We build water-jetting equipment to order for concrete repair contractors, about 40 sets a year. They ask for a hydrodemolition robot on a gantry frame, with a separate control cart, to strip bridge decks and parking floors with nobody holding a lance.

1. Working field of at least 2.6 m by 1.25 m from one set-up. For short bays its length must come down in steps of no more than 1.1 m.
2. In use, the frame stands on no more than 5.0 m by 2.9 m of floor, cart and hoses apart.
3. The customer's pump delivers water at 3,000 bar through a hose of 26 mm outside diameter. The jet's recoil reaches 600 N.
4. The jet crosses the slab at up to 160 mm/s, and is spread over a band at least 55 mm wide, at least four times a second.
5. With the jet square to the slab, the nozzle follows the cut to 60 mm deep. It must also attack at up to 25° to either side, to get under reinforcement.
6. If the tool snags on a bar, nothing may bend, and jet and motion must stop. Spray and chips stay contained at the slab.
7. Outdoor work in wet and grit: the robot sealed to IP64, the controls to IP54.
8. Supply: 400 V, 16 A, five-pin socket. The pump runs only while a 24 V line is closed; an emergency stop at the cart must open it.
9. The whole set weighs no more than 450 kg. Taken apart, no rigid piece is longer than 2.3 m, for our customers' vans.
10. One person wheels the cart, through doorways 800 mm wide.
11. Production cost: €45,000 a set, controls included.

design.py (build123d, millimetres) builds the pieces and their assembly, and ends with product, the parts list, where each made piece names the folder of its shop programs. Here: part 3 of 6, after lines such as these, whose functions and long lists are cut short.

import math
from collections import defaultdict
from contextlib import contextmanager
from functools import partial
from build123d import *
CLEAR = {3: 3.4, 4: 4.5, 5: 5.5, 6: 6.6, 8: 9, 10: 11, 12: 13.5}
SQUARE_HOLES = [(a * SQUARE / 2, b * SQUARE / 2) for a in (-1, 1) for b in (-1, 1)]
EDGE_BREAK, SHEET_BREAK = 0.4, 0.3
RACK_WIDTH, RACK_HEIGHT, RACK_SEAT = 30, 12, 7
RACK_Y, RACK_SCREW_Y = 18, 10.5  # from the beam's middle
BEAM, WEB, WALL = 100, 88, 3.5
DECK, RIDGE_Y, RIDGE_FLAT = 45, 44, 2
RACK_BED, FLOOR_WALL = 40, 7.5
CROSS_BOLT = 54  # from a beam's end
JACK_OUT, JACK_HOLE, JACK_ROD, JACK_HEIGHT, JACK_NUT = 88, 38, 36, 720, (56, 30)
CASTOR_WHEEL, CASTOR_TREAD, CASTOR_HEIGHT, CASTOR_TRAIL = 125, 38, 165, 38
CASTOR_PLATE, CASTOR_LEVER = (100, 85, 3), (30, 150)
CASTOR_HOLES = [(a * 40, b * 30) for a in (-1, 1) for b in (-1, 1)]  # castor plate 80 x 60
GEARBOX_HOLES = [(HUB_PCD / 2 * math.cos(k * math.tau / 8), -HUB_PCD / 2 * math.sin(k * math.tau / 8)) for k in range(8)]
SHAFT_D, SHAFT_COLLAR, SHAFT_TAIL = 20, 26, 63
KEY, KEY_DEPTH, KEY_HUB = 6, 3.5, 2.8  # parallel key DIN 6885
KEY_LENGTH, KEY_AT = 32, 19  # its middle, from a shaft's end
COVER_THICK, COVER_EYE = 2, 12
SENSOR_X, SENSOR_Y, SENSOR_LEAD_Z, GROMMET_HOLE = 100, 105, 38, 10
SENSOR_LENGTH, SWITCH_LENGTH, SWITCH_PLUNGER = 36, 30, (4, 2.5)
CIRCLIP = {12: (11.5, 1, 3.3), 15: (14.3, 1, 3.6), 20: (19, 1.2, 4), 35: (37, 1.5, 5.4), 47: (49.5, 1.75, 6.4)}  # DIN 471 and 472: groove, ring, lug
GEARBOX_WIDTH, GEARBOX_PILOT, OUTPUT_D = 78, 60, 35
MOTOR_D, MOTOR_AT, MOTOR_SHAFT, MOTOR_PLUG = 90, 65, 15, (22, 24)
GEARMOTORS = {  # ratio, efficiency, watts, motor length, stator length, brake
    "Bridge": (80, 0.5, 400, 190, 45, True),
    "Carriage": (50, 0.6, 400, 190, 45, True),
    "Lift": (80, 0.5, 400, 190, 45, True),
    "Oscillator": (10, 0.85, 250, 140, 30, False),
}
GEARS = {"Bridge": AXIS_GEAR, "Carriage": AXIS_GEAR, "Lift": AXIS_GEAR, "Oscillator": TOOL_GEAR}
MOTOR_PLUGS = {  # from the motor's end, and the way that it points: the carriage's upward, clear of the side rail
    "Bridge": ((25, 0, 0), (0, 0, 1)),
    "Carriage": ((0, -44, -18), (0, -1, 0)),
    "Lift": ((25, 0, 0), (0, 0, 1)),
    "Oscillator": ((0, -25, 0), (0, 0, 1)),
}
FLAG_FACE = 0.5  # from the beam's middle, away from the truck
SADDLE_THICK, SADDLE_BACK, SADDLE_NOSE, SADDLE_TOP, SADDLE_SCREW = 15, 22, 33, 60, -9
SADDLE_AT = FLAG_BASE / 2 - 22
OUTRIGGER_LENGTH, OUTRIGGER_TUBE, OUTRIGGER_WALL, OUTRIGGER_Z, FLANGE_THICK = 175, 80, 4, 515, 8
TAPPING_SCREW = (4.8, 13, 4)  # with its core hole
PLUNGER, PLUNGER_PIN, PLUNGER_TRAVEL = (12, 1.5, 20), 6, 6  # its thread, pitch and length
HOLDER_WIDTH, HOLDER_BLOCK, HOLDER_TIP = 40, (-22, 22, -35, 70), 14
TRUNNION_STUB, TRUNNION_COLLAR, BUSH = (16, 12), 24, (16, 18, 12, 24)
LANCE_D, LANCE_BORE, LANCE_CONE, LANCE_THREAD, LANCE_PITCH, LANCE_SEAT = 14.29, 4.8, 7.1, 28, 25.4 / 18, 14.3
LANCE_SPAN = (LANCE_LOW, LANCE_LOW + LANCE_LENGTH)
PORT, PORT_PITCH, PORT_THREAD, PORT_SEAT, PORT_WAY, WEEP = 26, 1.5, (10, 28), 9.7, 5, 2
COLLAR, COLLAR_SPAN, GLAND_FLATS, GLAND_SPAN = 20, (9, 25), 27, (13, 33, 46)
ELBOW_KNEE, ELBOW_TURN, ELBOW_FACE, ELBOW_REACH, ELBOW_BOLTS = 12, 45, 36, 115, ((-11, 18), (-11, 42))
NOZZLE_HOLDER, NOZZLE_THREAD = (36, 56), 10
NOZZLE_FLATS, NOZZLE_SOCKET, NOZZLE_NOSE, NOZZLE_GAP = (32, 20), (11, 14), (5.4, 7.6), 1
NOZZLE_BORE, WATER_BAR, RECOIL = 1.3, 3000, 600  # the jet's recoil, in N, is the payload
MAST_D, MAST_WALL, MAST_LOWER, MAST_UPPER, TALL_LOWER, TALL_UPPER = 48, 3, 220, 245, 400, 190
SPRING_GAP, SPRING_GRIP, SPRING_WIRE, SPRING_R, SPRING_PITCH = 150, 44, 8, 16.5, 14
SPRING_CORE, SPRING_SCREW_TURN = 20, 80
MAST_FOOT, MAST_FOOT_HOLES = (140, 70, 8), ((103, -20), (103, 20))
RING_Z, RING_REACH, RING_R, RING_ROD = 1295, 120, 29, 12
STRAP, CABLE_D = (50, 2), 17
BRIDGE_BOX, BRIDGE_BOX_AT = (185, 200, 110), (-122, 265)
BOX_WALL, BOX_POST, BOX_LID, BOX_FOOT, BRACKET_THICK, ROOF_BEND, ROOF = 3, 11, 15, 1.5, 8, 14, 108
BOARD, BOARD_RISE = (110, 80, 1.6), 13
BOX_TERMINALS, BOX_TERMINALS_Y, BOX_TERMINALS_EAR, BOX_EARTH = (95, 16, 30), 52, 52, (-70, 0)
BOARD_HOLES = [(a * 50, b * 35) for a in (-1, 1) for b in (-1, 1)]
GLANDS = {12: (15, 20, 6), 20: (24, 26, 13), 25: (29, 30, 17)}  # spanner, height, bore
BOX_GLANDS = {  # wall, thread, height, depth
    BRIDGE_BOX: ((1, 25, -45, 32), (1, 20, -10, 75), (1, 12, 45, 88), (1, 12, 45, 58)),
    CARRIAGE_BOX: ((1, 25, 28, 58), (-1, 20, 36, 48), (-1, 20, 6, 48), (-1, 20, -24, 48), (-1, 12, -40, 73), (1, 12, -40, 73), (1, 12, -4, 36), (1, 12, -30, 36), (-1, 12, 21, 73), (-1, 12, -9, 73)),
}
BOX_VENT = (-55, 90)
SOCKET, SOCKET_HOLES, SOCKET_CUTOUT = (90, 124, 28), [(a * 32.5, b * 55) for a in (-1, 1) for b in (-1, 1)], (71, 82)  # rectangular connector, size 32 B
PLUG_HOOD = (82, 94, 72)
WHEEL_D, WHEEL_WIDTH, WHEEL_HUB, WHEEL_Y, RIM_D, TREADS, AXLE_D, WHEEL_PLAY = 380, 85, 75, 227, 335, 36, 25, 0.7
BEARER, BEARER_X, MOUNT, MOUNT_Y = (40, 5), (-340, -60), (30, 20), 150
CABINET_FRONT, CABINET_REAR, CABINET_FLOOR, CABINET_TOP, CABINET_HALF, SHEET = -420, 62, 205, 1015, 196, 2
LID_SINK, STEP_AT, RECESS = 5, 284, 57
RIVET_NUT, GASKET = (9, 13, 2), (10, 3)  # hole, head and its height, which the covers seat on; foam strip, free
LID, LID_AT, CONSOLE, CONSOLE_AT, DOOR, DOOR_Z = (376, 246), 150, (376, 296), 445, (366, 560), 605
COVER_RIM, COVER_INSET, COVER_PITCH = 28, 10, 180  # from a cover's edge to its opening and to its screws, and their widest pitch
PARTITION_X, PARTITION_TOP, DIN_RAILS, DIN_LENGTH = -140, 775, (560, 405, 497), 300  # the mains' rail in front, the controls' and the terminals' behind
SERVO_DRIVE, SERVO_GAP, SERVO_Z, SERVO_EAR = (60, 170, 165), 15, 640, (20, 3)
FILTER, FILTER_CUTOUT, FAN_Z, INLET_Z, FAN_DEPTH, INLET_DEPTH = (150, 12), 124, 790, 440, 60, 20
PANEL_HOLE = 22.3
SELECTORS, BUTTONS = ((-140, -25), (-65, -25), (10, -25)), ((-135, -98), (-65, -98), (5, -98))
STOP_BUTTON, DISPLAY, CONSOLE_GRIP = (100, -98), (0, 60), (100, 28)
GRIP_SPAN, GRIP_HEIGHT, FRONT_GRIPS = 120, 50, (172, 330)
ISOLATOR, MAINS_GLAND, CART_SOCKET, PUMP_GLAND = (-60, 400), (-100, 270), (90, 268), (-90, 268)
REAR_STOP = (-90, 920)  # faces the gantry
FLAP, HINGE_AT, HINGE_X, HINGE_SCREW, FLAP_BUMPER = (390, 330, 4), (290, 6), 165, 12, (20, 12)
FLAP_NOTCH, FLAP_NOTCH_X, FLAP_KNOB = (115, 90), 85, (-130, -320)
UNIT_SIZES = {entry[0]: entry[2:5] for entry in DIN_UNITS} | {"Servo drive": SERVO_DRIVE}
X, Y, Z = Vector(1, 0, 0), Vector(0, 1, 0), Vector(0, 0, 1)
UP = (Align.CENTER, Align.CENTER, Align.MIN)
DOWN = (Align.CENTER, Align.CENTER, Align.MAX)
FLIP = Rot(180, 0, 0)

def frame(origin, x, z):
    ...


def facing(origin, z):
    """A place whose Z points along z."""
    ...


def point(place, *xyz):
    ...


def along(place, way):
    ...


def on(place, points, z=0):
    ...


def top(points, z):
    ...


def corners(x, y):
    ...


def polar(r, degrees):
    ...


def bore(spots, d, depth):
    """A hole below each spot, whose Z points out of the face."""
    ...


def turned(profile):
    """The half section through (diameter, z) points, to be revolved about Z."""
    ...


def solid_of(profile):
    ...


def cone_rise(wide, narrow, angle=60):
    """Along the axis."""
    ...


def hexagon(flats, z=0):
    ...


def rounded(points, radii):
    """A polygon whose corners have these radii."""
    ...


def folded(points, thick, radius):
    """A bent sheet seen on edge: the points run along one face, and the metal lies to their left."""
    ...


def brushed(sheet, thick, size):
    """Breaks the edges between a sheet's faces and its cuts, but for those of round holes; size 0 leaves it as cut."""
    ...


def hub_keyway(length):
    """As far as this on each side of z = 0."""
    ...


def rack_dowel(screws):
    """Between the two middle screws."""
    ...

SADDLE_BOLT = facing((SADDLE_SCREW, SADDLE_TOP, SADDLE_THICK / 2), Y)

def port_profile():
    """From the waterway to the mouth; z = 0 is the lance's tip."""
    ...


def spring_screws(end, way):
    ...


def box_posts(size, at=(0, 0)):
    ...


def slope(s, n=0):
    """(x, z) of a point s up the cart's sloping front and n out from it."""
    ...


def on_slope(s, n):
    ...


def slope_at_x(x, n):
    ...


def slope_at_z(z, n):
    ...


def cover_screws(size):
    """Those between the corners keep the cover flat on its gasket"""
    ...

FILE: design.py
def opening(place, size):
    """What a screwed cover closes, with the holes for its rivet nuts."""
    with BuildSketch(Plane(place)) as hole:
        RectangleRounded(size[0] - 2 * COVER_RIM, size[1] - 2 * COVER_RIM, 12)
    extrude(hole.sketch, amount=-SHEET, mode=Mode.SUBTRACT)
    bore(on(place, cover_screws(size)), RIVET_NUT[0], SHEET)


BASE_EDGE = [slope(STEP_AT, -RECESS), slope(STEP_AT, -LID_SINK), slope_at_x(CABINET_FRONT, -LID_SINK), (CABINET_FRONT, CABINET_FLOOR), (CABINET_REAR, CABINET_FLOOR)]
HEAD_EDGE = [(CABINET_REAR, CABINET_TOP), slope_at_z(CABINET_TOP, -RECESS), slope(STEP_AT - SHEET, -RECESS)]
FRONT_FACE, REAR_FACE = frame((CABINET_FRONT, 0, 0), -Y, -X), frame((CABINET_REAR, 0, 0), Y, X)
STEP_FACE = on_slope(STEP_AT, -26) * Rot(-90, 0, 0)
MOUNTS = [(x, side * MOUNT_Y) for x in BEARER_X for side in (-1, 1)]
HINGE_SCREWS = [side * HINGE_X + k * HINGE_SCREW for side in (-1, 1) for k in (-1, 1)]
FRONT_GRIP_SCREWS = [(a * FRONT_GRIPS[0], FRONT_GRIPS[1] + b * GRIP_SPAN / 2) for a, b in corners(1, 1)]


def make_cabinet_base(edge=SHEET_BREAK):
    with BuildPart() as base:
        with BuildSketch(Plane.XZ):
            add(folded(BASE_EDGE, SHEET, SHEET))
        extrude(amount=CABINET_HALF, both=True)
        opening(on_slope(LID_AT, -LID_SINK), LID)
        bore(top(MOUNTS, CABINET_FLOOR + SHEET), CLEAR[8], SHEET)
        bore(on(STEP_FACE, [(x, 0) for x in HINGE_SCREWS]), 4, SHEET)
        bore(on(FRONT_FACE, FRONT_GRIP_SCREWS), CLEAR[6], SHEET)
        bore(on(FRONT_FACE, [ISOLATOR]), PANEL_HOLE, SHEET)
        bore(on(FRONT_FACE, [MAINS_GLAND]), 25.3, SHEET)
    return brushed(base.part, SHEET, edge)


AERIAL = (-20, 110)


def make_cabinet_head():
    with BuildPart() as head:
        with BuildSketch(Plane.XZ):
            add(folded(HEAD_EDGE, SHEET, SHEET))
        extrude(amount=CABINET_HALF, both=True)
        opening(on_slope(CONSOLE_AT, -RECESS), CONSOLE)
        bore(top([AERIAL], CABINET_TOP), 12.3, SHEET)
    return head.part


def make_cabinet_side(edge=SHEET_BREAK):
    with BuildPart() as side:
        with BuildSketch():
            add(rounded(BASE_EDGE + HEAD_EDGE[:2], (0, 2 * SHEET, 2 * SHEET, 2 * SHEET, 0, 0, 2 * SHEET)))
        extrude(amount=SHEET)
    return brushed(side.part, SHEET, edge)


def socket_cutout(place, depth):
    with Locations(place):
        Box(*SOCKET_CUTOUT, depth, align=DOWN, mode=Mode.SUBTRACT)


def make_cabinet_back():
    with BuildPart() as back:
        with BuildSketch():
            with Locations((0, (CABINET_FLOOR + CABINET_TOP) / 2)):
                Rectangle(2 * CABINET_HALF, CABINET_TOP - CABINET_FLOOR - 2 * SHEET)
        extrude(amount=-SHEET)
        opening(Pos(0, DOOR_Z), DOOR)
        socket = Pos(CART_SOCKET) * Rot(0, 0, 90)
        socket_cutout(socket, SHEET)
        bore(on(socket, SOCKET_HOLES), 5, SHEET)
        bore(top([REAR_STOP], 0), PANEL_HOLE, SHEET)
        bore(top([PUMP_GLAND], 0), 20.3, SHEET)
    return back.part


DIN_SCREWS = [(side * (DIN_LENGTH / 2 - 15), z) for z in DIN_RAILS for side in (-1, 1)]
SERVO_SPOTS = [((k - 1.5) * (SERVO_DRIVE[0] + SERVO_GAP), SERVO_Z) for k in range(4)]
SERVO_HOLES = [(0, side * (SERVO_DRIVE[1] + SERVO_EAR[0]) / 2) for side in (-1, 1)]
SERVO_STUDS = [(x, z + y) for x, z in SERVO_SPOTS for _, y in SERVO_HOLES]


def make_mounting_plate():
    low = CABINET_FLOOR + SHEET
    with BuildPart() as plate:
        with BuildSketch():
            with Locations((0, (low + PARTITION_TOP) / 2)):
                Rectangle(2 * CABINET_HALF, PARTITION_TOP - low)
            with Locations((0, low + 70)):
                RectangleRounded(300, 90, 25, mode=Mode.SUBTRACT)  # cable way
        extrude(amount=-SHEET)
        bore(top(DIN_SCREWS, 0), 4, SHEET)
        bore(top(SERVO_STUDS, 0), 5, SHEET)
    return plate.part


def cover_plate(size, holes=()):
    with BuildPart() as plate:
        with BuildSketch():
            RectangleRounded(*size, 6)
        extrude(amount=SHEET)
        for points, d in ((cover_screws(size), 7), *holes):
            bore(top(points, SHEET), d, SHEET)
    return plate.part


CONSOLE_GRIP_SCREWS = [(CONSOLE_GRIP[0], CONSOLE_GRIP[1] + side * GRIP_SPAN / 2) for side in (-1, 1)]


def make_front_lid(edge=SHEET_BREAK):
    return brushed(cover_plate(LID), SHEET, edge)


def make_rear_door(edge=SHEET_BREAK):
    """Air comes in below the servo drives, and the fan draws it out above them"""
    with BuildPart() as door:
        add(cover_plate(DOOR))
        with Locations((0, FAN_Z - DOOR_Z), (0, INLET_Z - DOOR_Z)):
            Box(FILTER_CUTOUT, FILTER_CUTOUT, SHEET, align=UP, mode=Mode.SUBTRACT)
    return brushed(door.part, SHEET, edge)


def make_control_panel(edge=SHEET_BREAK):
    return brushed(cover_plate(CONSOLE, [([*SELECTORS, *BUTTONS, STOP_BUTTON, DISPLAY], PANEL_HOLE), (CONSOLE_GRIP_SCREWS, CLEAR[6])]), SHEET, edge)


def gasket(size):
    """Closed-cell foam, stuck on inside the ring of screws. Drawn free: its cover squeezes it by a third."""
    wide, thick = GASKET
    inside = [side - 2 * COVER_RIM + 1 for side in size]
    with BuildPart() as ring:
        with BuildSketch():
            RectangleRounded(*(side + 2 * wide for side in inside), 12 + wide)
            RectangleRounded(*inside, 12, mode=Mode.SUBTRACT)
        extrude(amount=thick)
    return ring.part


def make_lid_gasket():
    return gasket(LID)


def make_door_gasket():
    return gasket(DOOR)


def make_panel_gasket():
    return gasket(CONSOLE)


FLAP_EDGE, FLAP_SCREW = 10, 30  # from the hinge's pin


def make_clear_flap():
    """Its notch leaves the stop button open to the hand when it covers the console"""
    wide, long, thick = FLAP
    (notch, deep), edge = FLAP_NOTCH, -FLAP_EDGE
    left, right = FLAP_NOTCH_X - notch / 2, FLAP_NOTCH_X + notch / 2
    with BuildPart() as flap:
        with BuildSketch():
            add(rounded([(-wide / 2, edge), (-wide / 2, edge - long), (wide / 2, edge - long), (wide / 2, edge), (right, edge), (right, edge - deep), (left, edge - deep), (left, edge)], [8] * 8))
        extrude(amount=thick)
        bore(top([*[(x, -FLAP_SCREW) for x in HINGE_SCREWS], FLAP_KNOB], thick), CLEAR[5], thick)
    return flap.part


# ---------------------------------------------------------------- standard parts

HEX_KEY = {3: 2, 4: 2.5, 5: 3, 6: 4, 8: 5, 10: 6}
SPANNER = {4: 7, 5: 8, 6: 10, 8: 13, 10: 16}
NUTS, LOCK_NUTS, WASHERS = {4: 3.2, 5: 4.7, 6: 5.2, 8: 6.8, 10: 8.4}, {4: 5, 5: 6.2, 6: 7, 8: 9.2, 10: 11.4}, {6: 1.6, 8: 1.6, 10: 2}


def shank(d, length):
    return [(0, -length), (d - 1, -length), (d, 0.5 - length), (d, 0)]


def make_cap_screw(d, length):
    head = {5: 8.5, 6: 10, 8: 13, 10: 16}[d]
    with BuildPart() as screw:
        revolve(turned([*shank(d, length), (head, 0), (head, 0.9 * d), (head - 0.2 * d, d), (0, d)]), Axis.Z)
        extrude(hexagon(0.8 * d, d), amount=-0.55 * d, mode=Mode.SUBTRACT)
    return screw.part


def make_button_screw(d, length):
    head, high = {3: 5.7, 4: 7.6, 5: 9.5, 6: 10.5, 8: 14, 10: 17.5}[d], 0.55 * d
    with BuildPart() as screw:
        revolve(turned([*shank(d, length), (head, 0), (head, 0.15 * high), (0.88 * head, 0.5 * high), (0.5 * head, high), (0, high)]), Axis.Z)
        extrude(hexagon(HEX_KEY[d], high), amount=-0.6 * high, mode=Mode.SUBTRACT)
    return screw.part


def make_countersunk_screw(d, length):
    with BuildPart() as screw:
        revolve(turned([*shank(d, length)[:3], (d, -0.62 * d), (2.24 * d, 0), (0, 0)]), Axis.Z)
        extrude(hexagon(HEX_KEY[d]), amount=-0.4 * d, mode=Mode.SUBTRACT)
    return screw.part


def make_hex_bolt(d, length):
    with BuildPart() as bolt:
        revolve(turned([*shank(d, length), (0, 0)]), Axis.Z)
        extrude(hexagon(SPANNER[d]), amount=0.65 * d)
    return bolt.part


def make_set_screw(d, length):
    with BuildPart() as screw:
        revolve(turned([*shank(d, length), (0, 0)]), Axis.Z)
        extrude(hexagon(d / 2), amount=-0.4 * d, mode=Mode.SUBTRACT)
    return screw.part


def make_tapping_screw():
    d, length, _ = TAPPING_SCREW
    with BuildPart() as screw:
        add(solid_of([(1, -length), (d, 0.8 * d - length), (d, 0), (9.1, 0), (9.1, 2.3), (6.1, 4)]))
        extrude(hexagon(4, 4), amount=-2, mode=Mode.SUBTRACT)
    return screw.part


def make_nut(d, flats, high, flange_d=0):
    with BuildPart() as nut:
        extrude(hexagon(flats), amount=high)
        if flange_d:
            Cylinder(flange_d / 2, 2, align=UP)
        bore(top([(0, 0)], high), d, high)
    return nut.part


def make_lock_nut(d):
    high = LOCK_NUTS[d]
    with BuildPart() as nut:
        extrude(hexagon(SPANNER[d]), amount=NUTS[d])
        Cylinder(0.45 * SPANNER[d], high, align=UP)
        bore(top([(0, 0)], high), d, high)
    return nut.part


def make_stud(d, length):
    """A self-clinching stud; its flush head is left off"""
    return solid_of([(d, 0), (d, length - 0.4), (d - 0.8, length)])


def make_rivet_nut():
    """M6 with a closed end; the fold behind the sheet is left off"""
    hole, head, high = RIVET_NUT
    with BuildPart() as nut:
        revolve(turned([(0, -19), (hole - 1, -19), (hole, -18), (hole, 0), (head, 0), (head, high), (6.8, high), (6.8, -5), (6, -5), (6, -16), (0, -16)]), Axis.Z)
    return nut.part


EARTH_LUG = facing((21.5, 0, 6.8), X)


def make_earth_stud():
    """A weld stud with its nuts and a ring terminal, whose sleeve points to +X; drawn as one"""
    with BuildPart() as stud:
        add(solid_of([(8.5, 0), (8.5, 0.8), (6, 0.8), (6, 6), (12, 6), (12, 7.6), (6, 7.6), (6, 20)]))
        for z in (0.8, 7.6):
            extrude(hexagon(SPANNER[6], z), amount=5.2)
        with Locations(EARTH_LUG):
            Cylinder(2.4, 18, align=DOWN)
    return stud.part


def make_ring(inside, outside, thick):
    with BuildPart() as ring:
        revolve(turned([(inside, 0), (outside, 0), (outside, thick), (inside, thick)]), Axis.Z)
    return ring.part


def make_dowel(d, length):
    """Tolerance m6."""
    return solid_of([(0.8 * d, 0), (d + 0.01, 0.1 * d), (d + 0.01, length - 0.1 * d), (0.8 * d, length)])


def ring_split(size):
    return size[0] + 0.32 * (size[1] - size[0])


def raceway(size, play=0):
    split, wide = ring_split(size) + play, size[2]
    return [(split, 0.25 * wide + play), (split - 1.6, 0.25 * wide + play), (split - 1.6, 0.75 * wide - play), (split, 0.75 * wide - play)]


def make_inner_ring(size):
    inside, split, wide = size[0], ring_split(size), size[2]
    with BuildPart() as ring:
        revolve(turned([(inside, 0), (split, 0), *raceway(size), (split, wide), (inside, wide)]), Axis.Z)
    return ring.part


def make_outer_ring(size):
    """With its balls and seals."""
    inside, outside, wide = ring_split(size) + 0.05, size[1], size[2]
    land = outside - 0.3 * (outside - size[0])
    with BuildPart() as ring:
        revolve(turned([(inside, 0.3), (land, 0.3), (land, 0), (outside, 0), (outside, wide), (land, wide), (land, wide - 0.3), (inside, wide - 0.3), *raceway(size, 0.05)[::-1]]), Axis.Z)
    return ring.part


def make_circlip(d):
    groove, thick, lug = CIRCLIP[d]
    way = 1 if groove < d else -1
    with BuildPart() as ring:
        with BuildSketch():
            Circle(max(groove / 2, groove / 2 + way * 0.6 * lug))
            Circle(min(groove / 2, groove / 2 + way * 0.6 * lug), mode=Mode.SUBTRACT)
            Rectangle(lug, d, align=(Align.CENTER, Align.MAX), mode=Mode.SUBTRACT)
        extrude(amount=thick)
    return ring.part


def make_key():
    with BuildPart() as key:
        with BuildSketch():
            SlotOverall(KEY_LENGTH, KEY)
        extrude(amount=KEY)
    return key.part


def make_bush():
    shaft, seat, long, flange_d = BUSH
    with BuildPart() as bush:
        revolve(turned([(shaft, 1), (flange_d, 1), (flange_d, 0), (seat, 0), (seat, 1.8 - long), (seat - 0.8, 1 - long), (shaft, 1 - long)]), Axis.Z)
    return bush.part


def make_buffer(size, stud=None, socket=None):
    """Stud and tapped hole are (thread, length)."""
    d, high = size
    with BuildPart() as buffer:
        revolve(turned([(0, 0), (d, 0), (d, high - 1), (d - 2, high), (0, high)]), Axis.Z)
        if stud:
            Cylinder(stud[0] / 2, stud[1], align=DOWN)
        if socket:
            bore([Pos(0, 0, high)], *socket)
    return buffer.part


def make_tube_plug():
    """Its three ribs are 0.8 larger than the tube's bore, and are drawn as it squeezes them"""
    rib = MAST_D - 2 * MAST_WALL
    core = rib - 6
    ribs = [corner for z in (-14, -10, -6) for corner in ((core, z), (rib, z + 0.6), (rib, z + 1.2), (core, z + 1.2))]
    with BuildPart() as plug:
        revolve(turned([(0, 2), (core - 3, 2), (core - 3, -14), *ribs, (core, 0), (MAST_D, 0), (MAST_D, 2), (MAST_D - 4, 3.5), (0, 3.5)]), Axis.Z)
    return plug.part


STRAP_CABLE = (MAST_D + CABLE_D) / 2 + STRAP[1]


def make_cable_strap():
    """Binds a cable fast to the +X side of a mast; its turn between the two is left off"""
    high, thick = STRAP
    wrap = math.degrees(math.acos((MAST_D - CABLE_D) / 2 / STRAP_CABLE))

    def loop(grow):
        with BuildSketch() as hull:
            Circle(MAST_D / 2 + grow)
            with Locations((STRAP_CABLE, 0)):
                Circle(CABLE_D / 2 + grow)
            (a, b), (x, y) = polar(MAST_D / 2 + grow, wrap), polar(CABLE_D / 2 + grow, wrap)
            Polygon((a, b), (a, -b), (STRAP_CABLE + x, -y), (STRAP_CABLE + x, y), align=None)
        return hull.sketch

    with BuildPart() as strap:
        extrude(loop(thick), amount=high / 2, both=True)
        extrude(loop(0), amount=high / 2, both=True, mode=Mode.SUBTRACT)
    return strap.part


# Castor: the plate's top is z = 0, the wheel trails at -X
CASTOR_AXLE = (-CASTOR_TRAIL, 0, CASTOR_WHEEL / 2 - CASTOR_HEIGHT)
CASTOR_CROWN = -16


def make_castor_plate():
    with BuildPart() as plate:
        with BuildSketch():
            RectangleRounded(*CASTOR_PLATE[:2], 8)
        extrude(amount=-CASTOR_PLATE[2])
        bore(top(CASTOR_HOLES, 0), CLEAR[8], CASTOR_PLATE[2])
        with BuildSketch(Plane.YZ):
            wide, reach = CASTOR_LEVER
            add(folded([(reach + 45, -38), (reach + 22, -30), (reach, 0), (CASTOR_PLATE[1] / 2, 0)], CASTOR_PLATE[2], 5))
        extrude(amount=wide / 2, both=True)
        revolve(turned([(0, -1), (62, -1), (62, -9), (12, -9), (12, CASTOR_CROWN - 3.1), (20, CASTOR_CROWN - 3.1), (20, CASTOR_CROWN - 6), (0, CASTOR_CROWN - 6)]), Axis.Z)
    return plate.part


def make_castor_fork():
    x, _, z = CASTOR_AXLE
    inside = CASTOR_TREAD / 2 + 3
    with BuildPart() as fork:
        with BuildSketch(Plane.XZ):
            add(rounded([(34, CASTOR_CROWN), (34, -30), (x + 8, z - 20), (x - 16, z - 8), (x - 4, CASTOR_CROWN)], (0, 6, 12, 10, 8)))
        extrude(amount=inside + 3, both=True)
        with Locations((0, 0, CASTOR_CROWN - 3)):
            Box(2 * CASTOR_WHEEL, 2 * inside, CASTOR_HEIGHT, align=DOWN, mode=Mode.SUBTRACT)
        revolve(turned([(0, CASTOR_CROWN), (68, CASTOR_CROWN), (64, -9.1), (0, -9.1)]), Axis.Z)
        bore(top([(0, 0)], 0), 12.1, 30)
        with BuildSketch(Plane.XZ):  # brake pedal
            add(folded([(28, -22), (62, -46), (100, -36)], 3, 12))
        extrude(amount=inside + 1, both=True)
        with Locations(Location(CASTOR_AXLE, (90, 0, 0))):
            Cylinder(5, 2 * inside + 8)
        for side in (-1, 1):
            extrude(Plane((x, side * (inside + 3), z), X, Y * side) * hexagon(16), amount=6)
    return fork.part

def make_castor_wheel():
    half = CASTOR_TREAD / 2
    side = [(10.1, half + 2.8), (30, half + 2.8), (34, 8), (92, 8), (98, half), (CASTOR_WHEEL - 8, half), (CASTOR_WHEEL, half - 5)]
    with BuildPart() as wheel:
        revolve(turned(side + [(d, -z) for d, z in reversed(side)]), Axis.Z)
    return wheel.part


def make_screw_jack():
    return solid_of([(JACK_ROD, 0), (JACK_ROD, JACK_HEIGHT - 3), (JACK_ROD - 6, JACK_HEIGHT)])


def make_jack_nut():
    d, high = JACK_NUT
    with BuildPart() as nut:
        Cylinder(d / 2, high, align=UP)
        with Locations((0, 0, high)):
            Box(2 * d, 14, high - 10, align=DOWN)
        bore(top([(0, 0)], high), JACK_ROD, high)
    return nut.part


# Worm gearmotor. The motor's pieces stand on its flange, with the worm below z = 0
WORM_D, WHEEL_RIM, WORM_END, WORM_CAP = 20, 24, -120, (32, 5)


def motor_place(axis):
    return frame((MOTOR_AT, GEARS[axis][0], GEARBOX_WIDTH / 2), Z, X)


def motor_plug(axis):
    return Pos(0, 0, GEARMOTORS[axis][3]) * facing(*MOTOR_PLUGS[axis])


def make_gearbox(axis):
    centres, d = GEARS[axis]
    with BuildPart() as case:
        side = [(GEARBOX_PILOT - 1, -2.5), (GEARBOX_PILOT - 0.03, -2), (GEARBOX_PILOT - 0.03, 0), (d - 16, 0), (d, 8)]
        revolve(turned([(0, -2.5), *side, (d, GEARBOX_WIDTH - 8), (d - 16, GEARBOX_WIDTH), (0, GEARBOX_WIDTH)]), Axis.Z)
        with Locations(motor_place(axis)):
            add(solid_of([(40, WORM_END), (40, WORM_END + 6), (52, WORM_END + 6), (52, -8), (MOTOR_D, -8), (MOTOR_D, 0)]))
            add(solid_of([(MOTOR_SHAFT + 0.05, -105), (MOTOR_SHAFT + 0.05, -90.2), (WORM_D + 4, -90.2), (WORM_D + 4, -39.8), (MOTOR_SHAFT + 0.05, -39.8), (MOTOR_SHAFT + 0.05, 0)]), mode=Mode.SUBTRACT)
        room = [(OUTPUT_D + 0.05, -3), (OUTPUT_D + 0.05, (GEARBOX_WIDTH - WHEEL_RIM) / 2 - 0.2), (2 * centres - 14, (GEARBOX_WIDTH - WHEEL_RIM) / 2 - 0.2)]
        add(solid_of(room + [(d, GEARBOX_WIDTH - z) for d, z in reversed(room)]), mode=Mode.SUBTRACT)
        bore([facing((x, y, 0), -Z) for x, y in GEARBOX_HOLES], 6, 12)
        bore([motor_place(axis) * Pos(0, 0, WORM_END) * FLIP], *WORM_CAP)
        with Locations((0, 0, GEARBOX_WIDTH - 1)):  # the side cover's seam, its lip seal and its screws
            for inside, outside in ((d - 22, d - 20), (OUTPUT_D + 2, OUTPUT_D + 15)):
                add(make_ring(inside, outside, 1), mode=Mode.SUBTRACT)
            with PolarLocations(d / 2 - 19, 6):
                add(solid_of([(10, 0), (10, 3.5), (9, 4)]))
                Cylinder(2.5, 4, align=UP, mode=Mode.SUBTRACT)
    return case.part


def make_worm_cap():
    d, thick = WORM_CAP
    return solid_of([(d - 2, -1), (d, 0), (d, thick)])


def make_gearbox_output(axis):
    wheel, low = 2 * GEARS[axis][0] - WORM_D - 1, (GEARBOX_WIDTH - WHEEL_RIM) / 2
    side = [(SHAFT_D + 0.03, 0), (OUTPUT_D, 0), (OUTPUT_D, low), (wheel, low)]
    with BuildPart() as output:
        revolve(turned(side + [(d, GEARBOX_WIDTH - z) for d, z in reversed(side)]), Axis.Z)
        hub_keyway(GEARBOX_WIDTH)
    return output.part


def make_motor_housing(axis):
    _, _, _, long, iron, _ = GEARMOTORS[axis]
    plug_d, plug_high = MOTOR_PLUG
    shield, inside = iron + 50, MOTOR_D - 6
    cover_seam = [(MOTOR_D - 11, long), (MOTOR_D - 11, long - 2), (MOTOR_D - 16, long - 2), (MOTOR_D - 16, long)]
    with BuildPart() as housing:
        revolve(turned([(MOTOR_SHAFT + 0.05, 0), (MOTOR_D, 0), (MOTOR_D, shield + 7), (MOTOR_D - 2, shield + 7), (MOTOR_D - 2, shield + 9), (MOTOR_D, shield + 9), (MOTOR_D, long - 3), (MOTOR_D - 6, long), *cover_seam, (0, long), (0, long - 4), (inside, long - 4), (inside, shield + 8), (MOTOR_SHAFT + 0.05, shield + 8), (MOTOR_SHAFT + 0.05, shield), (inside, shield), (inside, 10), (MOTOR_SHAFT + 0.05, 10)]), Axis.Z)
        with Locations(motor_plug(axis)):
            add(solid_of([(plug_d, -1), (plug_d, plug_high)]))
        bore([motor_plug(axis) * Pos(0, 0, plug_high)], 12, plug_high + 4)
    return housing.part


def make_motor_stator(axis):
    iron = GEARMOTORS[axis][4]
    with BuildPart() as stator:
        revolve(turned([(41, 30), (47, 30), (47, 16), (76, 16), (76, 30), (MOTOR_D - 6, 30), (MOTOR_D - 6, 30 + iron), (76, 30 + iron), (76, 44 + iron), (47, 44 + iron), (47, 30 + iron), (41, 30 + iron)]), Axis.Z)
    return stator.part


def make_motor_rotor(axis):
    """Worm, magnets, brake disc and encoder shaft in one."""
    *_, iron, braked = GEARMOTORS[axis]
    back = iron + 58
    worm = [(MOTOR_SHAFT, -104), (MOTOR_SHAFT, -90), (WORM_D, -90), (WORM_D, -40), (MOTOR_SHAFT, -40)]
    disc = [(10, back + 0.2), (56, back + 0.2), (56, back + 5.5), (10, back + 5.5)] * braked
    return solid_of([*worm, (MOTOR_SHAFT, 30), (40, 30), (40, 30 + iron), (MOTOR_SHAFT, 30 + iron), (MOTOR_SHAFT, back - 1), (10, back - 1), *disc, (10, back + 32 * braked + 16)])


def make_motor_brake():
    with BuildPart() as brake:
        revolve(turned([(60, 0), (76, 0), (76, 32), (12, 32), (12, 5.7), (60, 5.7)]), Axis.Z)
    return brake.part


def make_motor_encoder():
    with BuildPart() as encoder:
        revolve(turned([(10.1, 0), (40, 0), (40, 22), (0, 22), (0, 17), (10.1, 17)]), Axis.Z)
    return encoder.part


def make_limit_sensor():
    """M12 x 1, with its inner nut; the face is at z = 4, the lead leaves sideways."""
    with BuildPart() as sensor:
        with Locations((0, 0, 4)):
            Cylinder(6, SENSOR_LENGTH, align=DOWN)
        extrude(hexagon(17, -COVER_THICK), amount=-4)
    return sensor.part


def make_hood_sensor():
    """M12 x 1; the face is at z = 0, the lead leaves its end."""
    return solid_of([(11, 0), (12, 0.5), (12, SENSOR_LENGTH)])


def make_collision_switch():
    """M12 x 1; z = 0 is the tip of its plunger, pressed 0.2 past its switching point. The lead leaves sideways. Drawn as one"""
    d, out = SWITCH_PLUNGER
    return solid_of([(d, 0), (d, out), (12, out), (12, SWITCH_LENGTH)])


def make_grommet():
    lip, back = GROMMET_HOLE + 2, -COVER_THICK
    with BuildPart() as grommet:
        revolve(turned([(4, 2), (lip, 2), (lip + 2, 0), (GROMMET_HOLE, 0), (GROMMET_HOLE, back), (lip, back), (GROMMET_HOLE - 1, back - 2), (4, back - 2)]), Axis.Z)
    return grommet.part


def box_glands(size):
    """Thread and place of each gland."""
    return [(d, frame((side * size[0] / 2, y, z), Y, X * side)) for side, d, y, z in BOX_GLANDS[size]]


BOX_SOCKET = frame((-BRIDGE_BOX[0] / 2, 0, BRIDGE_BOX[2] / 2), Z, -X)
VENT_SEAT = frame((BRIDGE_BOX[0] / 2, *BOX_VENT), Y, X)


def box_threads(size):
    """Blind in the corner posts: for the lid, and for the bracket."""
    return top(box_posts(size), size[2]) + [facing((x, y, -BOX_FOOT), -Z) for x, y in box_posts(size)]


TERMINAL_EARS = [(-BOX_TERMINALS_EAR, 0), (BOX_TERMINALS_EAR, 0)]
BOX_BOSSES = BOARD_HOLES + corners(BOX_TERMINALS_EAR, BOX_TERMINALS_Y)


def make_box_terminals():
    with BuildPart() as block:
        Box(*BOX_TERMINALS, align=UP)
        Box(2 * BOX_TERMINALS_EAR + 8, BOX_TERMINALS[1], BOARD[2], align=UP)
        bore(top(TERMINAL_EARS, BOARD[2]), CLEAR[3], BOARD[2])
        with Locations((0, 0, BOX_TERMINALS[2])):
            with GridLocations(7.5, 8, 12, 2):
                Cylinder(1.7, 4, align=DOWN, mode=Mode.SUBTRACT)
    return block.part


def box_room(size):
    wide, high, _ = size
    with BuildSketch() as room:
        Rectangle(wide - 2 * BOX_WALL, high - 2 * BOX_WALL)
        with Locations(*corners(wide / 2, high / 2)):
            RectangleRounded(2 * BOX_POST + 14, 2 * BOX_POST + 14, 6, mode=Mode.SUBTRACT)
    return room.sketch


def make_junction_box(size):
    wide, high, deep = size
    with BuildPart() as box:
        with BuildSketch():
            RectangleRounded(wide, high, 6)
        extrude(amount=deep)
        extrude(Pos(0, 0, BOX_WALL) * box_room(size), amount=deep, mode=Mode.SUBTRACT)
        with Locations(*BOX_BOSSES):
            Cylinder(4, BOARD_RISE, align=UP)
        bore(top(BOX_BOSSES, BOARD_RISE), 3, 8)
        with Locations(BOX_EARTH):
            Cylinder(5, BOARD_RISE, align=UP)
        bore(top([BOX_EARTH], BOARD_RISE), 4, 9)
        with Locations(*box_posts(size)):
            Cylinder(7, BOX_FOOT, align=DOWN)
        bore(box_threads(size), 5, 13)
        for d, place in box_glands(size):
            bore([place], d, BOX_WALL)
        if size == BRIDGE_BOX:
            with Locations(*on(BOX_SOCKET, SOCKET_HOLES)):
                Cylinder(5.5, 15, align=DOWN)
            socket_cutout(BOX_SOCKET, BOX_WALL)
            bore(on(BOX_SOCKET, SOCKET_HOLES), 5, 13)
            bore([VENT_SEAT], 12, BOX_WALL)
    return box.part


def make_junction_box_lid(size):
    with BuildPart() as lid:
        with BuildSketch():
            RectangleRounded(*size[:2], 6)
        extrude(amount=BOX_LID)
        chamfer(lid.edges().group_by(Axis.Z)[-1], 1.5)
        chamfer(lid.edges().group_by(Axis.Z)[0], 0.6)
        extrude(box_room(size), amount=BOX_LID - BOX_WALL, mode=Mode.SUBTRACT)
        bore(top(box_posts(size), BOX_LID), CLEAR[5], BOX_LID)
    return lid.part


def make_gland(d):
    flats, high, cable = GLANDS[d]
    with BuildPart() as gland:
        revolve(turned([(0, -8), (d, -8), (d, 8), (flats, 8), (flats, high - 6), (cable + 4, high), (0, high)]), Axis.Z)
        extrude(hexagon(flats), amount=5)
        bore(top([(0, 0)], high), cable, high + 8)
    return gland.part


def make_vent_plug():
    with BuildPart() as plug:
        add(solid_of([(12, -8), (12, 3), (17, 3), (17, 7), (14, 8)]))
        extrude(hexagon(17), amount=3)
    return plug.part


def make_control_socket():
    wide, long, high = SOCKET
    with BuildPart() as socket:
        with BuildSketch():
            RectangleRounded(wide, long, 6)
        extrude(amount=4)
        with BuildSketch():
            RectangleRounded(PLUG_HOOD[0] + 4, PLUG_HOOD[1], 6)
        extrude(amount=high)
        with Locations(*[(side * (PLUG_HOOD[0] / 2 + 4), 0, 10) for side in (-1, 1)]):  # locking levers
            Box(4, 50, high + 4, align=UP)
        bore(top(SOCKET_HOLES, 4), CLEAR[5], 4)
        bore([FLIP], 46, 12)
    return socket.part


def make_control_plug():
    wide, long, high = PLUG_HOOD
    with BuildPart() as hood:
        with BuildSketch():
            RectangleRounded(wide, long, 6)
        extrude(amount=high)
        chamfer(hood.edges().group_by(Axis.Z)[-1], 5)
        add(solid_of([(32, high - 1), (32, high + 16), (24, high + 24)]))
    return hood.part


def make_floor_coupler():
    wide, long, high = PLUG_HOOD
    with BuildPart() as pair:
        with BuildSketch():
            RectangleRounded(wide, long, 6)
        extrude(amount=high, both=True)
        chamfer(pair.edges().group_by(Axis.Z)[-1] + pair.edges().group_by(Axis.Z)[0], 5)
        add(solid_of([(24, -high - 24), (32, -high - 16), (32, high + 16), (24, high + 24)]))
    return pair.part


def make_mains_plug():
    """IEC 60309, five pins, 16 A."""
    with BuildPart() as plug:
        revolve(turned([(0, 0), (24, 0), (34, 28), (56, 45), (64, 85), (64, 92), (56, 92), (56, 128), (51, 128), (51, 96), (0, 96)]), Axis.Z)
        with Locations((0, 0, 96)):
            with PolarLocations(13.25, 5):
                Cylinder(2.5, 28, align=UP)
    return plug.part


COUPLING_LENGTH = 200


def make_mains_coupling():
    """The cart's plug in the connector of its extension lead."""
    half = [(24, 0), (34, 28), (56, 45), (64, 85), (64, 98), (58, 98)]
    return solid_of(half + [(d, COUPLING_LENGTH - z) for d, z in reversed(half)])


def make_pump_plug():
    return solid_of([(12, 0), (22, 20), (22, 50), (26, 50), (26, 66)])


def make_hose_coupling():
    with BuildPart() as end:
        revolve(turned([(8, 0), (32, 0), (32, 70), (26, 72), (26, 110), (8, 110)]), Axis.Z)
        extrude(hexagon(27, 80), amount=22)
        bore(top([(0, 0)], 110), 8, 110)
    return end.part


CONE_LENGTH = cone_rise(LANCE_D, LANCE_CONE, 58)


def make_lance():
    low, high = LANCE_SPAN
    with BuildPart() as lance:
        revolve(turned([(LANCE_BORE, low), (LANCE_CONE, low), (LANCE_D, low + CONE_LENGTH), (LANCE_D, high - CONE_LENGTH), (LANCE_CONE, high), (LANCE_BORE, high)]), Axis.Z)
    return lance.part


def make_lance_gland():
    """Bears on the collar; z = 0 is the lance's tip."""
    nose, neck, end = GLAND_SPAN
    with BuildPart() as gland:
        add(solid_of([(PORT - 2, nose), (PORT, nose + 1), (PORT, neck)]))
        extrude(hexagon(GLAND_FLATS, neck), amount=end - neck)
        bore([Pos(0, 0, end)], LANCE_D + 0.5, end)
        bore([Pos(0, 0, COLLAR_SPAN[1])], COLLAR + 0.5, end)
    return gland.part


ELBOW_INLET = Pos(0, 0, ELBOW_KNEE) * Rot(0, ELBOW_TURN, 0)


def make_hose_elbow():
    """Takes the lance's upper tip at z = 0; the hose's end fitting leans to +X."""
    half, mouth = HOLDER_WIDTH / 2, -PORT_THREAD[1]
    low, high = (point(ELBOW_INLET, side * half, 0, ELBOW_FACE) for side in (1, -1))
    with BuildPart() as elbow:
        with BuildSketch(Plane.XZ):
            Polygon((-half, mouth), (half, mouth), (half, ELBOW_KNEE - half * math.tan(math.radians(ELBOW_TURN / 2))), (low.X, low.Z), (high.X, high.Z), (-half, high.Z), align=None)
        extrude(amount=half, both=True)
        extrude(ELBOW_INLET * hexagon(GLAND_FLATS, ELBOW_FACE + 4), amount=13)
        with Locations(ELBOW_INLET):
            add(solid_of([(22, ELBOW_FACE), (22, ELBOW_FACE + 22), (32, ELBOW_FACE + 22), (32, ELBOW_REACH)]))
        with Locations(FLIP):
            add(solid_of([(PORT_WAY, -ELBOW_KNEE - 2), *port_profile()]), mode=Mode.SUBTRACT)
        bore([ELBOW_INLET * Pos(0, 0, ELBOW_REACH)], PORT_WAY + 1, ELBOW_REACH + 1)
        bore([facing((half, 0, 2 - PORT_THREAD[0]), X)], WEEP, half)
        bore([facing((x, half, z), Y) for x, z in ELBOW_BOLTS], CLEAR[6], 2 * half)
    return elbow.part


EYE_HEIGHT = 18


def make_eye_bolt():
    """DIN 580, M8; its eye opens along Y."""
    with BuildPart() as bolt:
        add(solid_of([*shank(8, 13)[1:], (20, 0), (20, 3), (14, 6)]))
        with Locations(Location((0, 0, EYE_HEIGHT + 0.5), (90, 0, 0))):
            Torus(14, 4)
    return bolt.part


PLUNGER_BORE = PLUNGER_PIN + 0.06


def make_index_plunger():
    d, _, long = PLUNGER
    with BuildPart() as body:
        add(solid_of([(d - 2, -long), (d, 1 - long), (d, 0)]))
        extrude(hexagon(14), amount=7)
        add(solid_of([(PLUNGER_BORE, -long), (PLUNGER_BORE, -12), (8, -12), (8, PLUNGER_TRAVEL - 10), (PLUNGER_BORE, PLUNGER_TRAVEL - 10), (PLUNGER_BORE, 7)]), mode=Mode.SUBTRACT)
    return body.part


def make_index_pin():
    d, tip = PLUNGER_PIN, -PLUNGER[2] - PLUNGER_TRAVEL
    return solid_of([(d - 1, tip), (d, tip + 0.5), (d, -12), (7.8, -12), (7.8, -10), (d, -10), (d, 7.3), (15.5, 7.3), (15.5, 14), (25, 21), (25, 25), (14, 31.3)])


def make_nozzle():
    """A sapphire in a steel screw. Its nose seats while the head still stands off the holder."""
    small, large = NOZZLE_NOSE
    shoulder = -NOZZLE_GAP - NOZZLE_SOCKET[1]
    tip, thread_end = shoulder - cone_rise(large, small), 1 - NOZZLE_GAP - NOZZLE_SOCKET[0]
    with BuildPart() as nozzle:
        revolve(turned([(0, tip), (small, tip), (large, shoulder), (large, thread_end), (NOZZLE_THREAD - 1, thread_end), (NOZZLE_THREAD, thread_end + 0.5), (NOZZLE_THREAD, 0), (0, 0)]), Axis.Z)
        extrude(hexagon(13), amount=5)
        add(solid_of([(4, tip), (4, -5), (NOZZLE_BORE, -2), (NOZZLE_BORE, 1), (4, 5)]), mode=Mode.SUBTRACT)
    return nozzle.part


# Cart wheel: z = 0 is the hub's inner end
TYRE_Z = 30


def make_cart_tyre():
    low, high = TYRE_Z, TYRE_Z + WHEEL_WIDTH
    with BuildPart() as tyre:
        with BuildSketch(Plane.XZ):
            add(rounded([(RIM_D / 2, low), (WHEEL_D / 2, low), (WHEEL_D / 2, high), (RIM_D / 2, high)], (0, 14, 14, 0)))
        revolve(axis=Axis.Z)
        with Locations((0, 0, low)):
            with PolarLocations(WHEEL_D / 2, TREADS, 180 / TREADS):
                Box(10, 8, WHEEL_WIDTH, align=UP, mode=Mode.SUBTRACT)
    return tyre.part


def make_cart_rim():
    high = TYRE_Z + WHEEL_WIDTH - 3
    with BuildPart() as rim:
        revolve(turned([(AXLE_D + 0.2, 0), (45, 0), (50, 50), (RIM_D - 14, 50), (RIM_D - 10, TYRE_Z + 2), (RIM_D, TYRE_Z + 2), (RIM_D, high), (RIM_D - 10, high), (RIM_D - 10, high - 8), (RIM_D - 8.4, high - 8), (RIM_D - 8.4, high - 13), (RIM_D - 10, high - 13), (RIM_D - 10, 56), (50, 56), (45, WHEEL_HUB), (AXLE_D + 0.2, WHEEL_HUB)]), Axis.Z)
    return rim.part


def make_hub_cap():
    with BuildPart() as cap:
        revolve(turned([(0, -3), (RIM_D - 44, -3), (RIM_D - 22, 2), (RIM_D - 14, 0), (RIM_D - 14, -12), (RIM_D - 11, -12), (RIM_D - 8.8, -8.1), (RIM_D - 10, -8.1), (RIM_D - 10, 0), (RIM_D - 1, 0), (RIM_D - 3, 4), (RIM_D - 20, 6), (RIM_D - 46, 0), (0, 0)]), Axis.Z)
    return cap.part


def make_bow_grip():
    with BuildPart() as grip:
        with BuildSketch(Plane.YZ):
            half = GRIP_SPAN / 2
            add(folded([(half + 9, 0), (half + 7, GRIP_HEIGHT), (-half - 7, GRIP_HEIGHT), (-half - 9, 0)], 16, 3))
            Rectangle(2 * GRIP_SPAN, 4, align=(Align.CENTER, Align.MAX), mode=Mode.SUBTRACT)
        extrude(amount=10, both=True)
        bore([facing((0, side * GRIP_SPAN / 2, 0), -Z) for side in (-1, 1)], 6, 13)
    return grip.part


def make_hinge_leaf():
    """The pin lies along X; this leaf lies on the cabinet's step."""
    drop = HINGE_AT[0] - STEP_AT
    with BuildPart() as leaf:
        with Locations((0, -drop, 0)):
            Box(40, 2, 42, align=(Align.CENTER, Align.MIN, Align.MAX))
        with Locations(*[Location((side * 15, 0, 0), (0, 90, 0)) for side in (-1, 1)]):
            Cylinder(4.8, 10)
        with Locations(Rot(0, 90, 0)):
            Cylinder(2, 30)
        bore([facing((x, 2 - drop, -26 - HINGE_AT[1]), Y) for x in (-HINGE_SCREW, HINGE_SCREW)], CLEAR[4], 2)
    return leaf.part


def make_hinge_wing():
    with BuildPart() as wing:
        with Locations((0, -7, 2)):
            Box(40, 35, 3, align=(Align.CENTER, Align.MAX, Align.MIN))
        with Locations((0, 0, 2)):
            Box(19.6, 8, 3, align=(Align.CENTER, Align.MAX, Align.MIN))
        with Locations(Rot(0, 90, 0)):
            Cylinder(3.8, 19.6)
            Cylinder(2.05, 19.6, mode=Mode.SUBTRACT)
        bore(top([(x, -FLAP_SCREW) for x in (-HINGE_SCREW, HINGE_SCREW)], 5), CLEAR[4], 3)
    return wing.part


def make_flap_knob():
    """Ball knob DIN 319."""
    with BuildPart() as knob:
        with Locations((0, 0, 8)):
            Sphere(10)
        split(bisect_by=Plane.XY)
        bore([FLIP], 5, 10)
    return knob.part


# Panel controls for a 22.3 hole: z = 0 is the panel's front
STEM = [(22, -13), (22, 0)]


def make_push_button():
    return solid_of([*STEM, (29.5, 0), (29.5, 10), (27, 12), (23, 12), (23, 15), (21, 16)])


def make_selector(wide=29.5):
    with BuildPart() as selector:
        add(solid_of([*STEM, (wide, 0), (wide, 10), (wide - 4, 13)]))
        with Locations((0, 0, 13)):
            Box(7, wide - 3, 15, align=UP)
    return selector.part


def make_stop_button():
    return solid_of([*STEM, (29.5, 0), (29.5, 11), (22, 11), (22, 20), (40, 22), (40, 34), (32, 39)])


def make_display():
    with BuildPart() as display:
        with BuildSketch():
            RectangleRounded(70, 88, 7)
        extrude(amount=20)
        with Locations((0, 14, 20)):
            Box(52, 36, 1.5, align=DOWN, mode=Mode.SUBTRACT)
        with Locations((0, -24, 20)):
            Cylinder(13, 1.5, align=DOWN, mode=Mode.SUBTRACT)
        add(solid_of(STEM))
    return display.part


def make_display_screen():
    with BuildPart() as screen:
        Box(52, 36, 1.5, align=UP)
    return screen.part


def make_display_keys():
    with BuildPart() as keys:
        Cylinder(13, 2, align=UP)
        with PolarLocations(8, 4):
            Cylinder(3.5, 4, align=UP)
    return keys.part


BLOCK_COLLAR, CONTACT_BLOCK, OTHER_BLOCKS = 13, (30, 38, 32), {"Isolator": (46, 50, 45), "Display": (60, 50, 32)}


def make_control_block(control):
    """The part behind the panel, with the terminals; its collar screws onto the head's stem."""
    with BuildPart() as block:
        Cylinder(14.5, BLOCK_COLLAR, align=UP)
        with Locations((0, 0, BLOCK_COLLAR)):
            Box(*OTHER_BLOCKS.get(control, CONTACT_BLOCK), align=UP)
        bore([FLIP], 22, 12)
    return block.part


def make_aerial():
    return solid_of([(12, -10), (12, 0), (46, 0), (46, 10), (34, 16)])


def make_din_rail():
    """Top-hat rail 35 x 7.5."""
    side = [(13.5, 0), (13.5, 6.5), (17.5, 6.5), (17.5, 7.5), (12.5, 7.5), (12.5, 1)]
    with BuildPart() as rail:
        with BuildSketch(Plane.YZ):
            Polygon(*side, *[(-y, z) for y, z in reversed(side)], align=None)
        extrude(amount=DIN_LENGTH / 2, both=True)
        bore(top([(x, 0) for x, _ in DIN_SCREWS[:2]], 1), CLEAR[4], 1)
    return rail.part


def unit_case(name, foot):
    """Its terminals lie on the steps above and below."""
    wide, high, deep = UNIT_SIZES[name]
    side = [*foot, (high / 2, deep - 18), (high / 2 - 16, deep - 18), (high / 2 - 16, deep)]
    with BuildPart() as case:
        with BuildSketch(Plane.YZ):
            Polygon(*side, *[(-y, z) for y, z in reversed(side)], align=None)
        extrude(amount=wide / 2, both=True)
        bore(top([(x, y) for x in (-wide / 3, 0, wide / 3) for y in (8 - high / 2, high / 2 - 8)], deep - 18), 6, 5)
    return case.part


def make_din_unit(name):
    """Snaps over the rail's flanges."""
    return unit_case(name, [(17.6, 0), (17.6, -1.05), (16.9, -1.05), (17.6, -4), (19.5, -4), (19.5, 0), (UNIT_SIZES[name][1] / 2, 0)])


def make_servo_drive():
    """Its heat sink is bolted flat on the mounting plate by two ears."""
    end, (ear, thick) = SERVO_DRIVE[1] / 2, SERVO_EAR
    with BuildPart() as drive:
        add(unit_case("Servo drive", [(end + ear, 0), (end + ear, thick), (end, thick)]))
        bore(top(SERVO_HOLES, thick), CLEAR[5], thick)
    return drive.part


def make_air_filter(depth):
    """Louvred, with its gasket; snaps into the door."""
    (wide, high), neck = FILTER, FILTER_CUTOUT - 0.4
    with BuildPart() as case:
        with BuildSketch():
            RectangleRounded(wide, wide, 6)
        extrude(amount=high)
        Box(neck, neck, depth, align=DOWN)
        with Locations((0, 0, -SHEET - 0.05)):
            Box(FILTER_CUTOUT + 1.2, wide / 3, 3, align=DOWN)
        Box(neck - 6, neck - 6, depth, align=DOWN, mode=Mode.SUBTRACT)
        with GridLocations(0, 14, 1, 8):
            Box(neck - 8, 8, high, align=UP, mode=Mode.SUBTRACT)
    return case.part


# ---------------------------------------------------------------- places, bodies and order of assembly

PLACES, BODIES = defaultdict(list), defaultdict(list, frame=[])
JOINS, JOINTS, COUPLES, STOPS, LOOPS, DRIVES, ORDER = [], [], [], [], [], [], []
BENCH, LOCKED = [ORDER], ", thread lock"
EARTHS, CONTROLS = {}, []  # where their wires start


def xyz(vector):
    return [round(v, 4) + 0 for v in Vector(vector)]


def stand(piece, body, place):
    PLACES[piece].append(place)
    BODIES[body].append(f"{piece}-{len(PLACES[piece])}")
    return BODIES[body][-1]


def put(names, way, travel, then=()):
    """`then` are further moves on the way out, in the product's coordinates."""
    way_in = {"path": [xyz(move) for move in (Vector(way) * travel, *then)]} if then else {"from": xyz(way), "travel": travel}
    BENCH[-1].append({"put": names, **(way_in if BENCH[-1] else {})})


def fit(piece, body, places, travel=0, way=Z, then=()):
    """Copies that come in from `way`, in the piece's own coordinates. Returns their names."""
    steps, names = defaultdict(list), []
    for place in places:
        names.append(stand(piece, body, place))
        steps[tuple(xyz(along(place, way)))].append(names[-1])
    for heading, step in steps.items():
        put(step, heading, travel, then)
    return names


def one(piece, body, place, travel=0, way=Z, **joined):
    """One copy, with its joins: weld=[...], press=[...]."""
    (name,) = fit(piece, body, [place], travel, way)
    for how, others in joined.items():
        JOINS.extend([name, other, how] for other in others)
    return name


def unit(parts, way, travel):
    """The (piece, body, place) of a bought unit, which goes in as one."""
    names = [stand(*part) for part in parts]
    put(names, way, travel)
    return names


def screws(kind, d, length, body, places, then=(), locked=True):
    """All have thread lock but those that are undone in use, and those with a lock nut or a spring washer."""
    return fit(f"{kind} M{d}x{length}{LOCKED * locked}", body, places, length + 3, then=then)


def lift_by(places, z):
    return [place * Pos(0, 0, z) for place in places]


@contextmanager
def group(name, way, travel, then=()):
    """What is built on the bench first, and then goes in as one."""
    BENCH.append([])
    yield
    name = f"{name} {sum('group' in step for step in ORDER) + 1}"
    ORDER.append({"group": name, "steps": BENCH.pop()})
    put([f"@{name}"], way, travel, then)


def hinge(name, parent, place, **more):
    """A body of this name turns about the place's Z."""
    JOINTS.append({"name": name, "type": "hinge", "on": parent, "moves": name, "at": xyz(place.position), "axis": xyz(along(place, Z)), **more})


def bearing(size, place, inner_body, outer_body, way, travel):
    number = BEARINGS[size]
    return unit([(f"Bearing {number} inner ring", inner_body, place), (f"Bearing {number} outer ring", outer_body, place)], along(place, way), travel)


def circlip(d, body, place, seat, way, travel=8):
    return one(f"Circlip {d}", body, place, travel, way, snap=[seat])


def key(body, shaft, z):
    return one(f"Key {KEY_LENGTH}", body, shaft * frame((SHAFT_D / 2 - KEY_DEPTH, 0, z), Z, X), 8)


def cross_bolts(body, beam_place, xs, plate=0):
    """Heads on the beam's outer web or a plate of this thickness on it, nuts on the rack's side; tightened to 40 N m."""
    seats = [beam_place * facing((x, WEB / 2, 0), Y) for x in xs]
    screws("Button screw", 10, BEAM + plate, body, [seat * Pos(0, 0, -WEB - plate) * FLIP for seat in seats], locked=False)
    fit("Lock nut M10", body, seats, BEAM - WEB + 3)


def end_plate(body, beam_place, x, side):
    """On the web at this side of Y, with its thread towards the beam's end. Returns its place."""
    place = beam_place * frame((x, side * WEB / 2, 0), X * math.copysign(1, x), Y * side)
    one("End plate", body, place, 12)
    return place


def flange_bolts(truck, bolts):
    """From the outrigger's side, where a spanner reaches them on the finished robot."""
    screws("Hexagon bolt", 8, 20, "carriage", [spot * FLIP for spot in on(truck, bolts, -FLANGE_THICK)])


def joint_cones(rail, xs):
    fit("Joint cone", "frame", [rail * facing((x, side * WEB / 2, 0), Y * side) for x in xs for side in (-1, 1)], 20)


def screw_rack(piece, body, beam_copy, beam_place, holes):
    name = one(piece, body, beam_place * Pos(0, RACK_Y, -RACK_BED), 20, -Z)
    one("Rack dowel", body, beam_place * Pos(rack_dowel(holes), RACK_SCREW_Y, -RACK_BED - RACK_SEAT), 22, -Z, press=[beam_copy])
    screws("Button screw", 5, 16, body, [beam_place * Pos(x, RACK_SCREW_Y, -RACK_BED - RACK_SEAT) * FLIP for x in holes])
    return name


def plug_on(body, place, piece="Spigot"):
    """A spigot, screwed to the face whose Z it follows; the place's Y is the beam's top."""
    one(piece, body, place * frame((0, 0, CROSS_BOLT), Z, Y), 20, X)
    screws("Cap screw", 8, 120, body, on(place, SQUARE_HOLES, 2 * CROSS_BOLT))


def limit_flag(body, beam_place, x, end):
    saddle = beam_place * frame((x + end * SADDLE_AT - SADDLE_THICK / 2, -BEAM / 2, 0), Y, X)
    with group("flag", Z, 30):
        flag = one("Limit flag", body, beam_place * Pos(x, -FLAG_FACE, DECK))
        one("Flag saddle", body, saddle, 20, Y, weld=[flag])
    fit("Flag jaw", body, [saddle], 3, -Y, then=[along(saddle, -X) * 30])
    screws("Hexagon bolt", 8, 35, body, [saddle * SADDLE_BOLT], locked=False)


def mast(body, base, tall=False):
    """Spring, top and plug on a base tube that stands at this point; its foot stays open, to drain."""
    lower, upper = (TALL_LOWER, TALL_UPPER) if tall else (MAST_LOWER, MAST_UPPER)
    spring = Pos(base) * Rot(0, 0, SPRING_SCREW_TURN) * Pos(MAST_D / 2 - MAST_WALL - SPRING_R - SPRING_WIRE / 2, 0, lower)
    core = spring * Pos(SPRING_R - (SPRING_WIRE + SPRING_CORE) / 2, 0)
    one("Spring core", body, core * FLIP, SPRING_GRIP + 5, -Z)
    one("Mast spring", body, spring * Pos(0, 0, -SPRING_GRIP), SPRING_GRIP + 10)
    screws("Button screw", 5, 25, body, [Pos(base) * seat for seat in spring_screws(lower, -1)])
    one("Spring core", body, core * Pos(0, 0, SPRING_GAP), SPRING_GRIP + 10)
    tube = one("Tall mast top" if tall else "Mast top", body, Pos(base) * Pos(0, 0, lower + SPRING_GAP), SPRING_GRIP + 10)
    screws("Button screw", 5, 25, body, [Pos(base) * seat for seat in spring_screws(lower + SPRING_GAP, 1)])
    if tall:
        one("Hose eye", body, frame((base.X, base.Y - RING_REACH, RING_Z), -Y, X), RING_REACH + MAST_D, X, weld=[tube])
    one("Tube plug", body, Pos(base) * Pos(0, 0, lower + SPRING_GAP + upper), 18, press=[tube])


def truck_mast(body, truck, at, behind, z, length, tall=False):
    """A mast on its foot, behind a truck's plate or bracket. Returns the foot of its tube."""
    foot = truck * frame((*at, -behind), X * -math.copysign(1, at[0]), -Z)
    x, y, _ = point(foot, 0, 0, MAST_FOOT[2] + MAST_D / 2)
    with group("mast", along(foot, Z), 15):
        plate = one("Mast foot", body, foot)
        one("Tall mast base" if tall else "Mast base", body, Pos(x, y, z), 500, weld=[plate])
        mast(body, Vector(x, y, z), tall)
    screws("Button screw", 8, length, body, on(foot, MAST_FOOT_HOLES, MAST_FOOT[2]))
    return Vector(x, y, z)
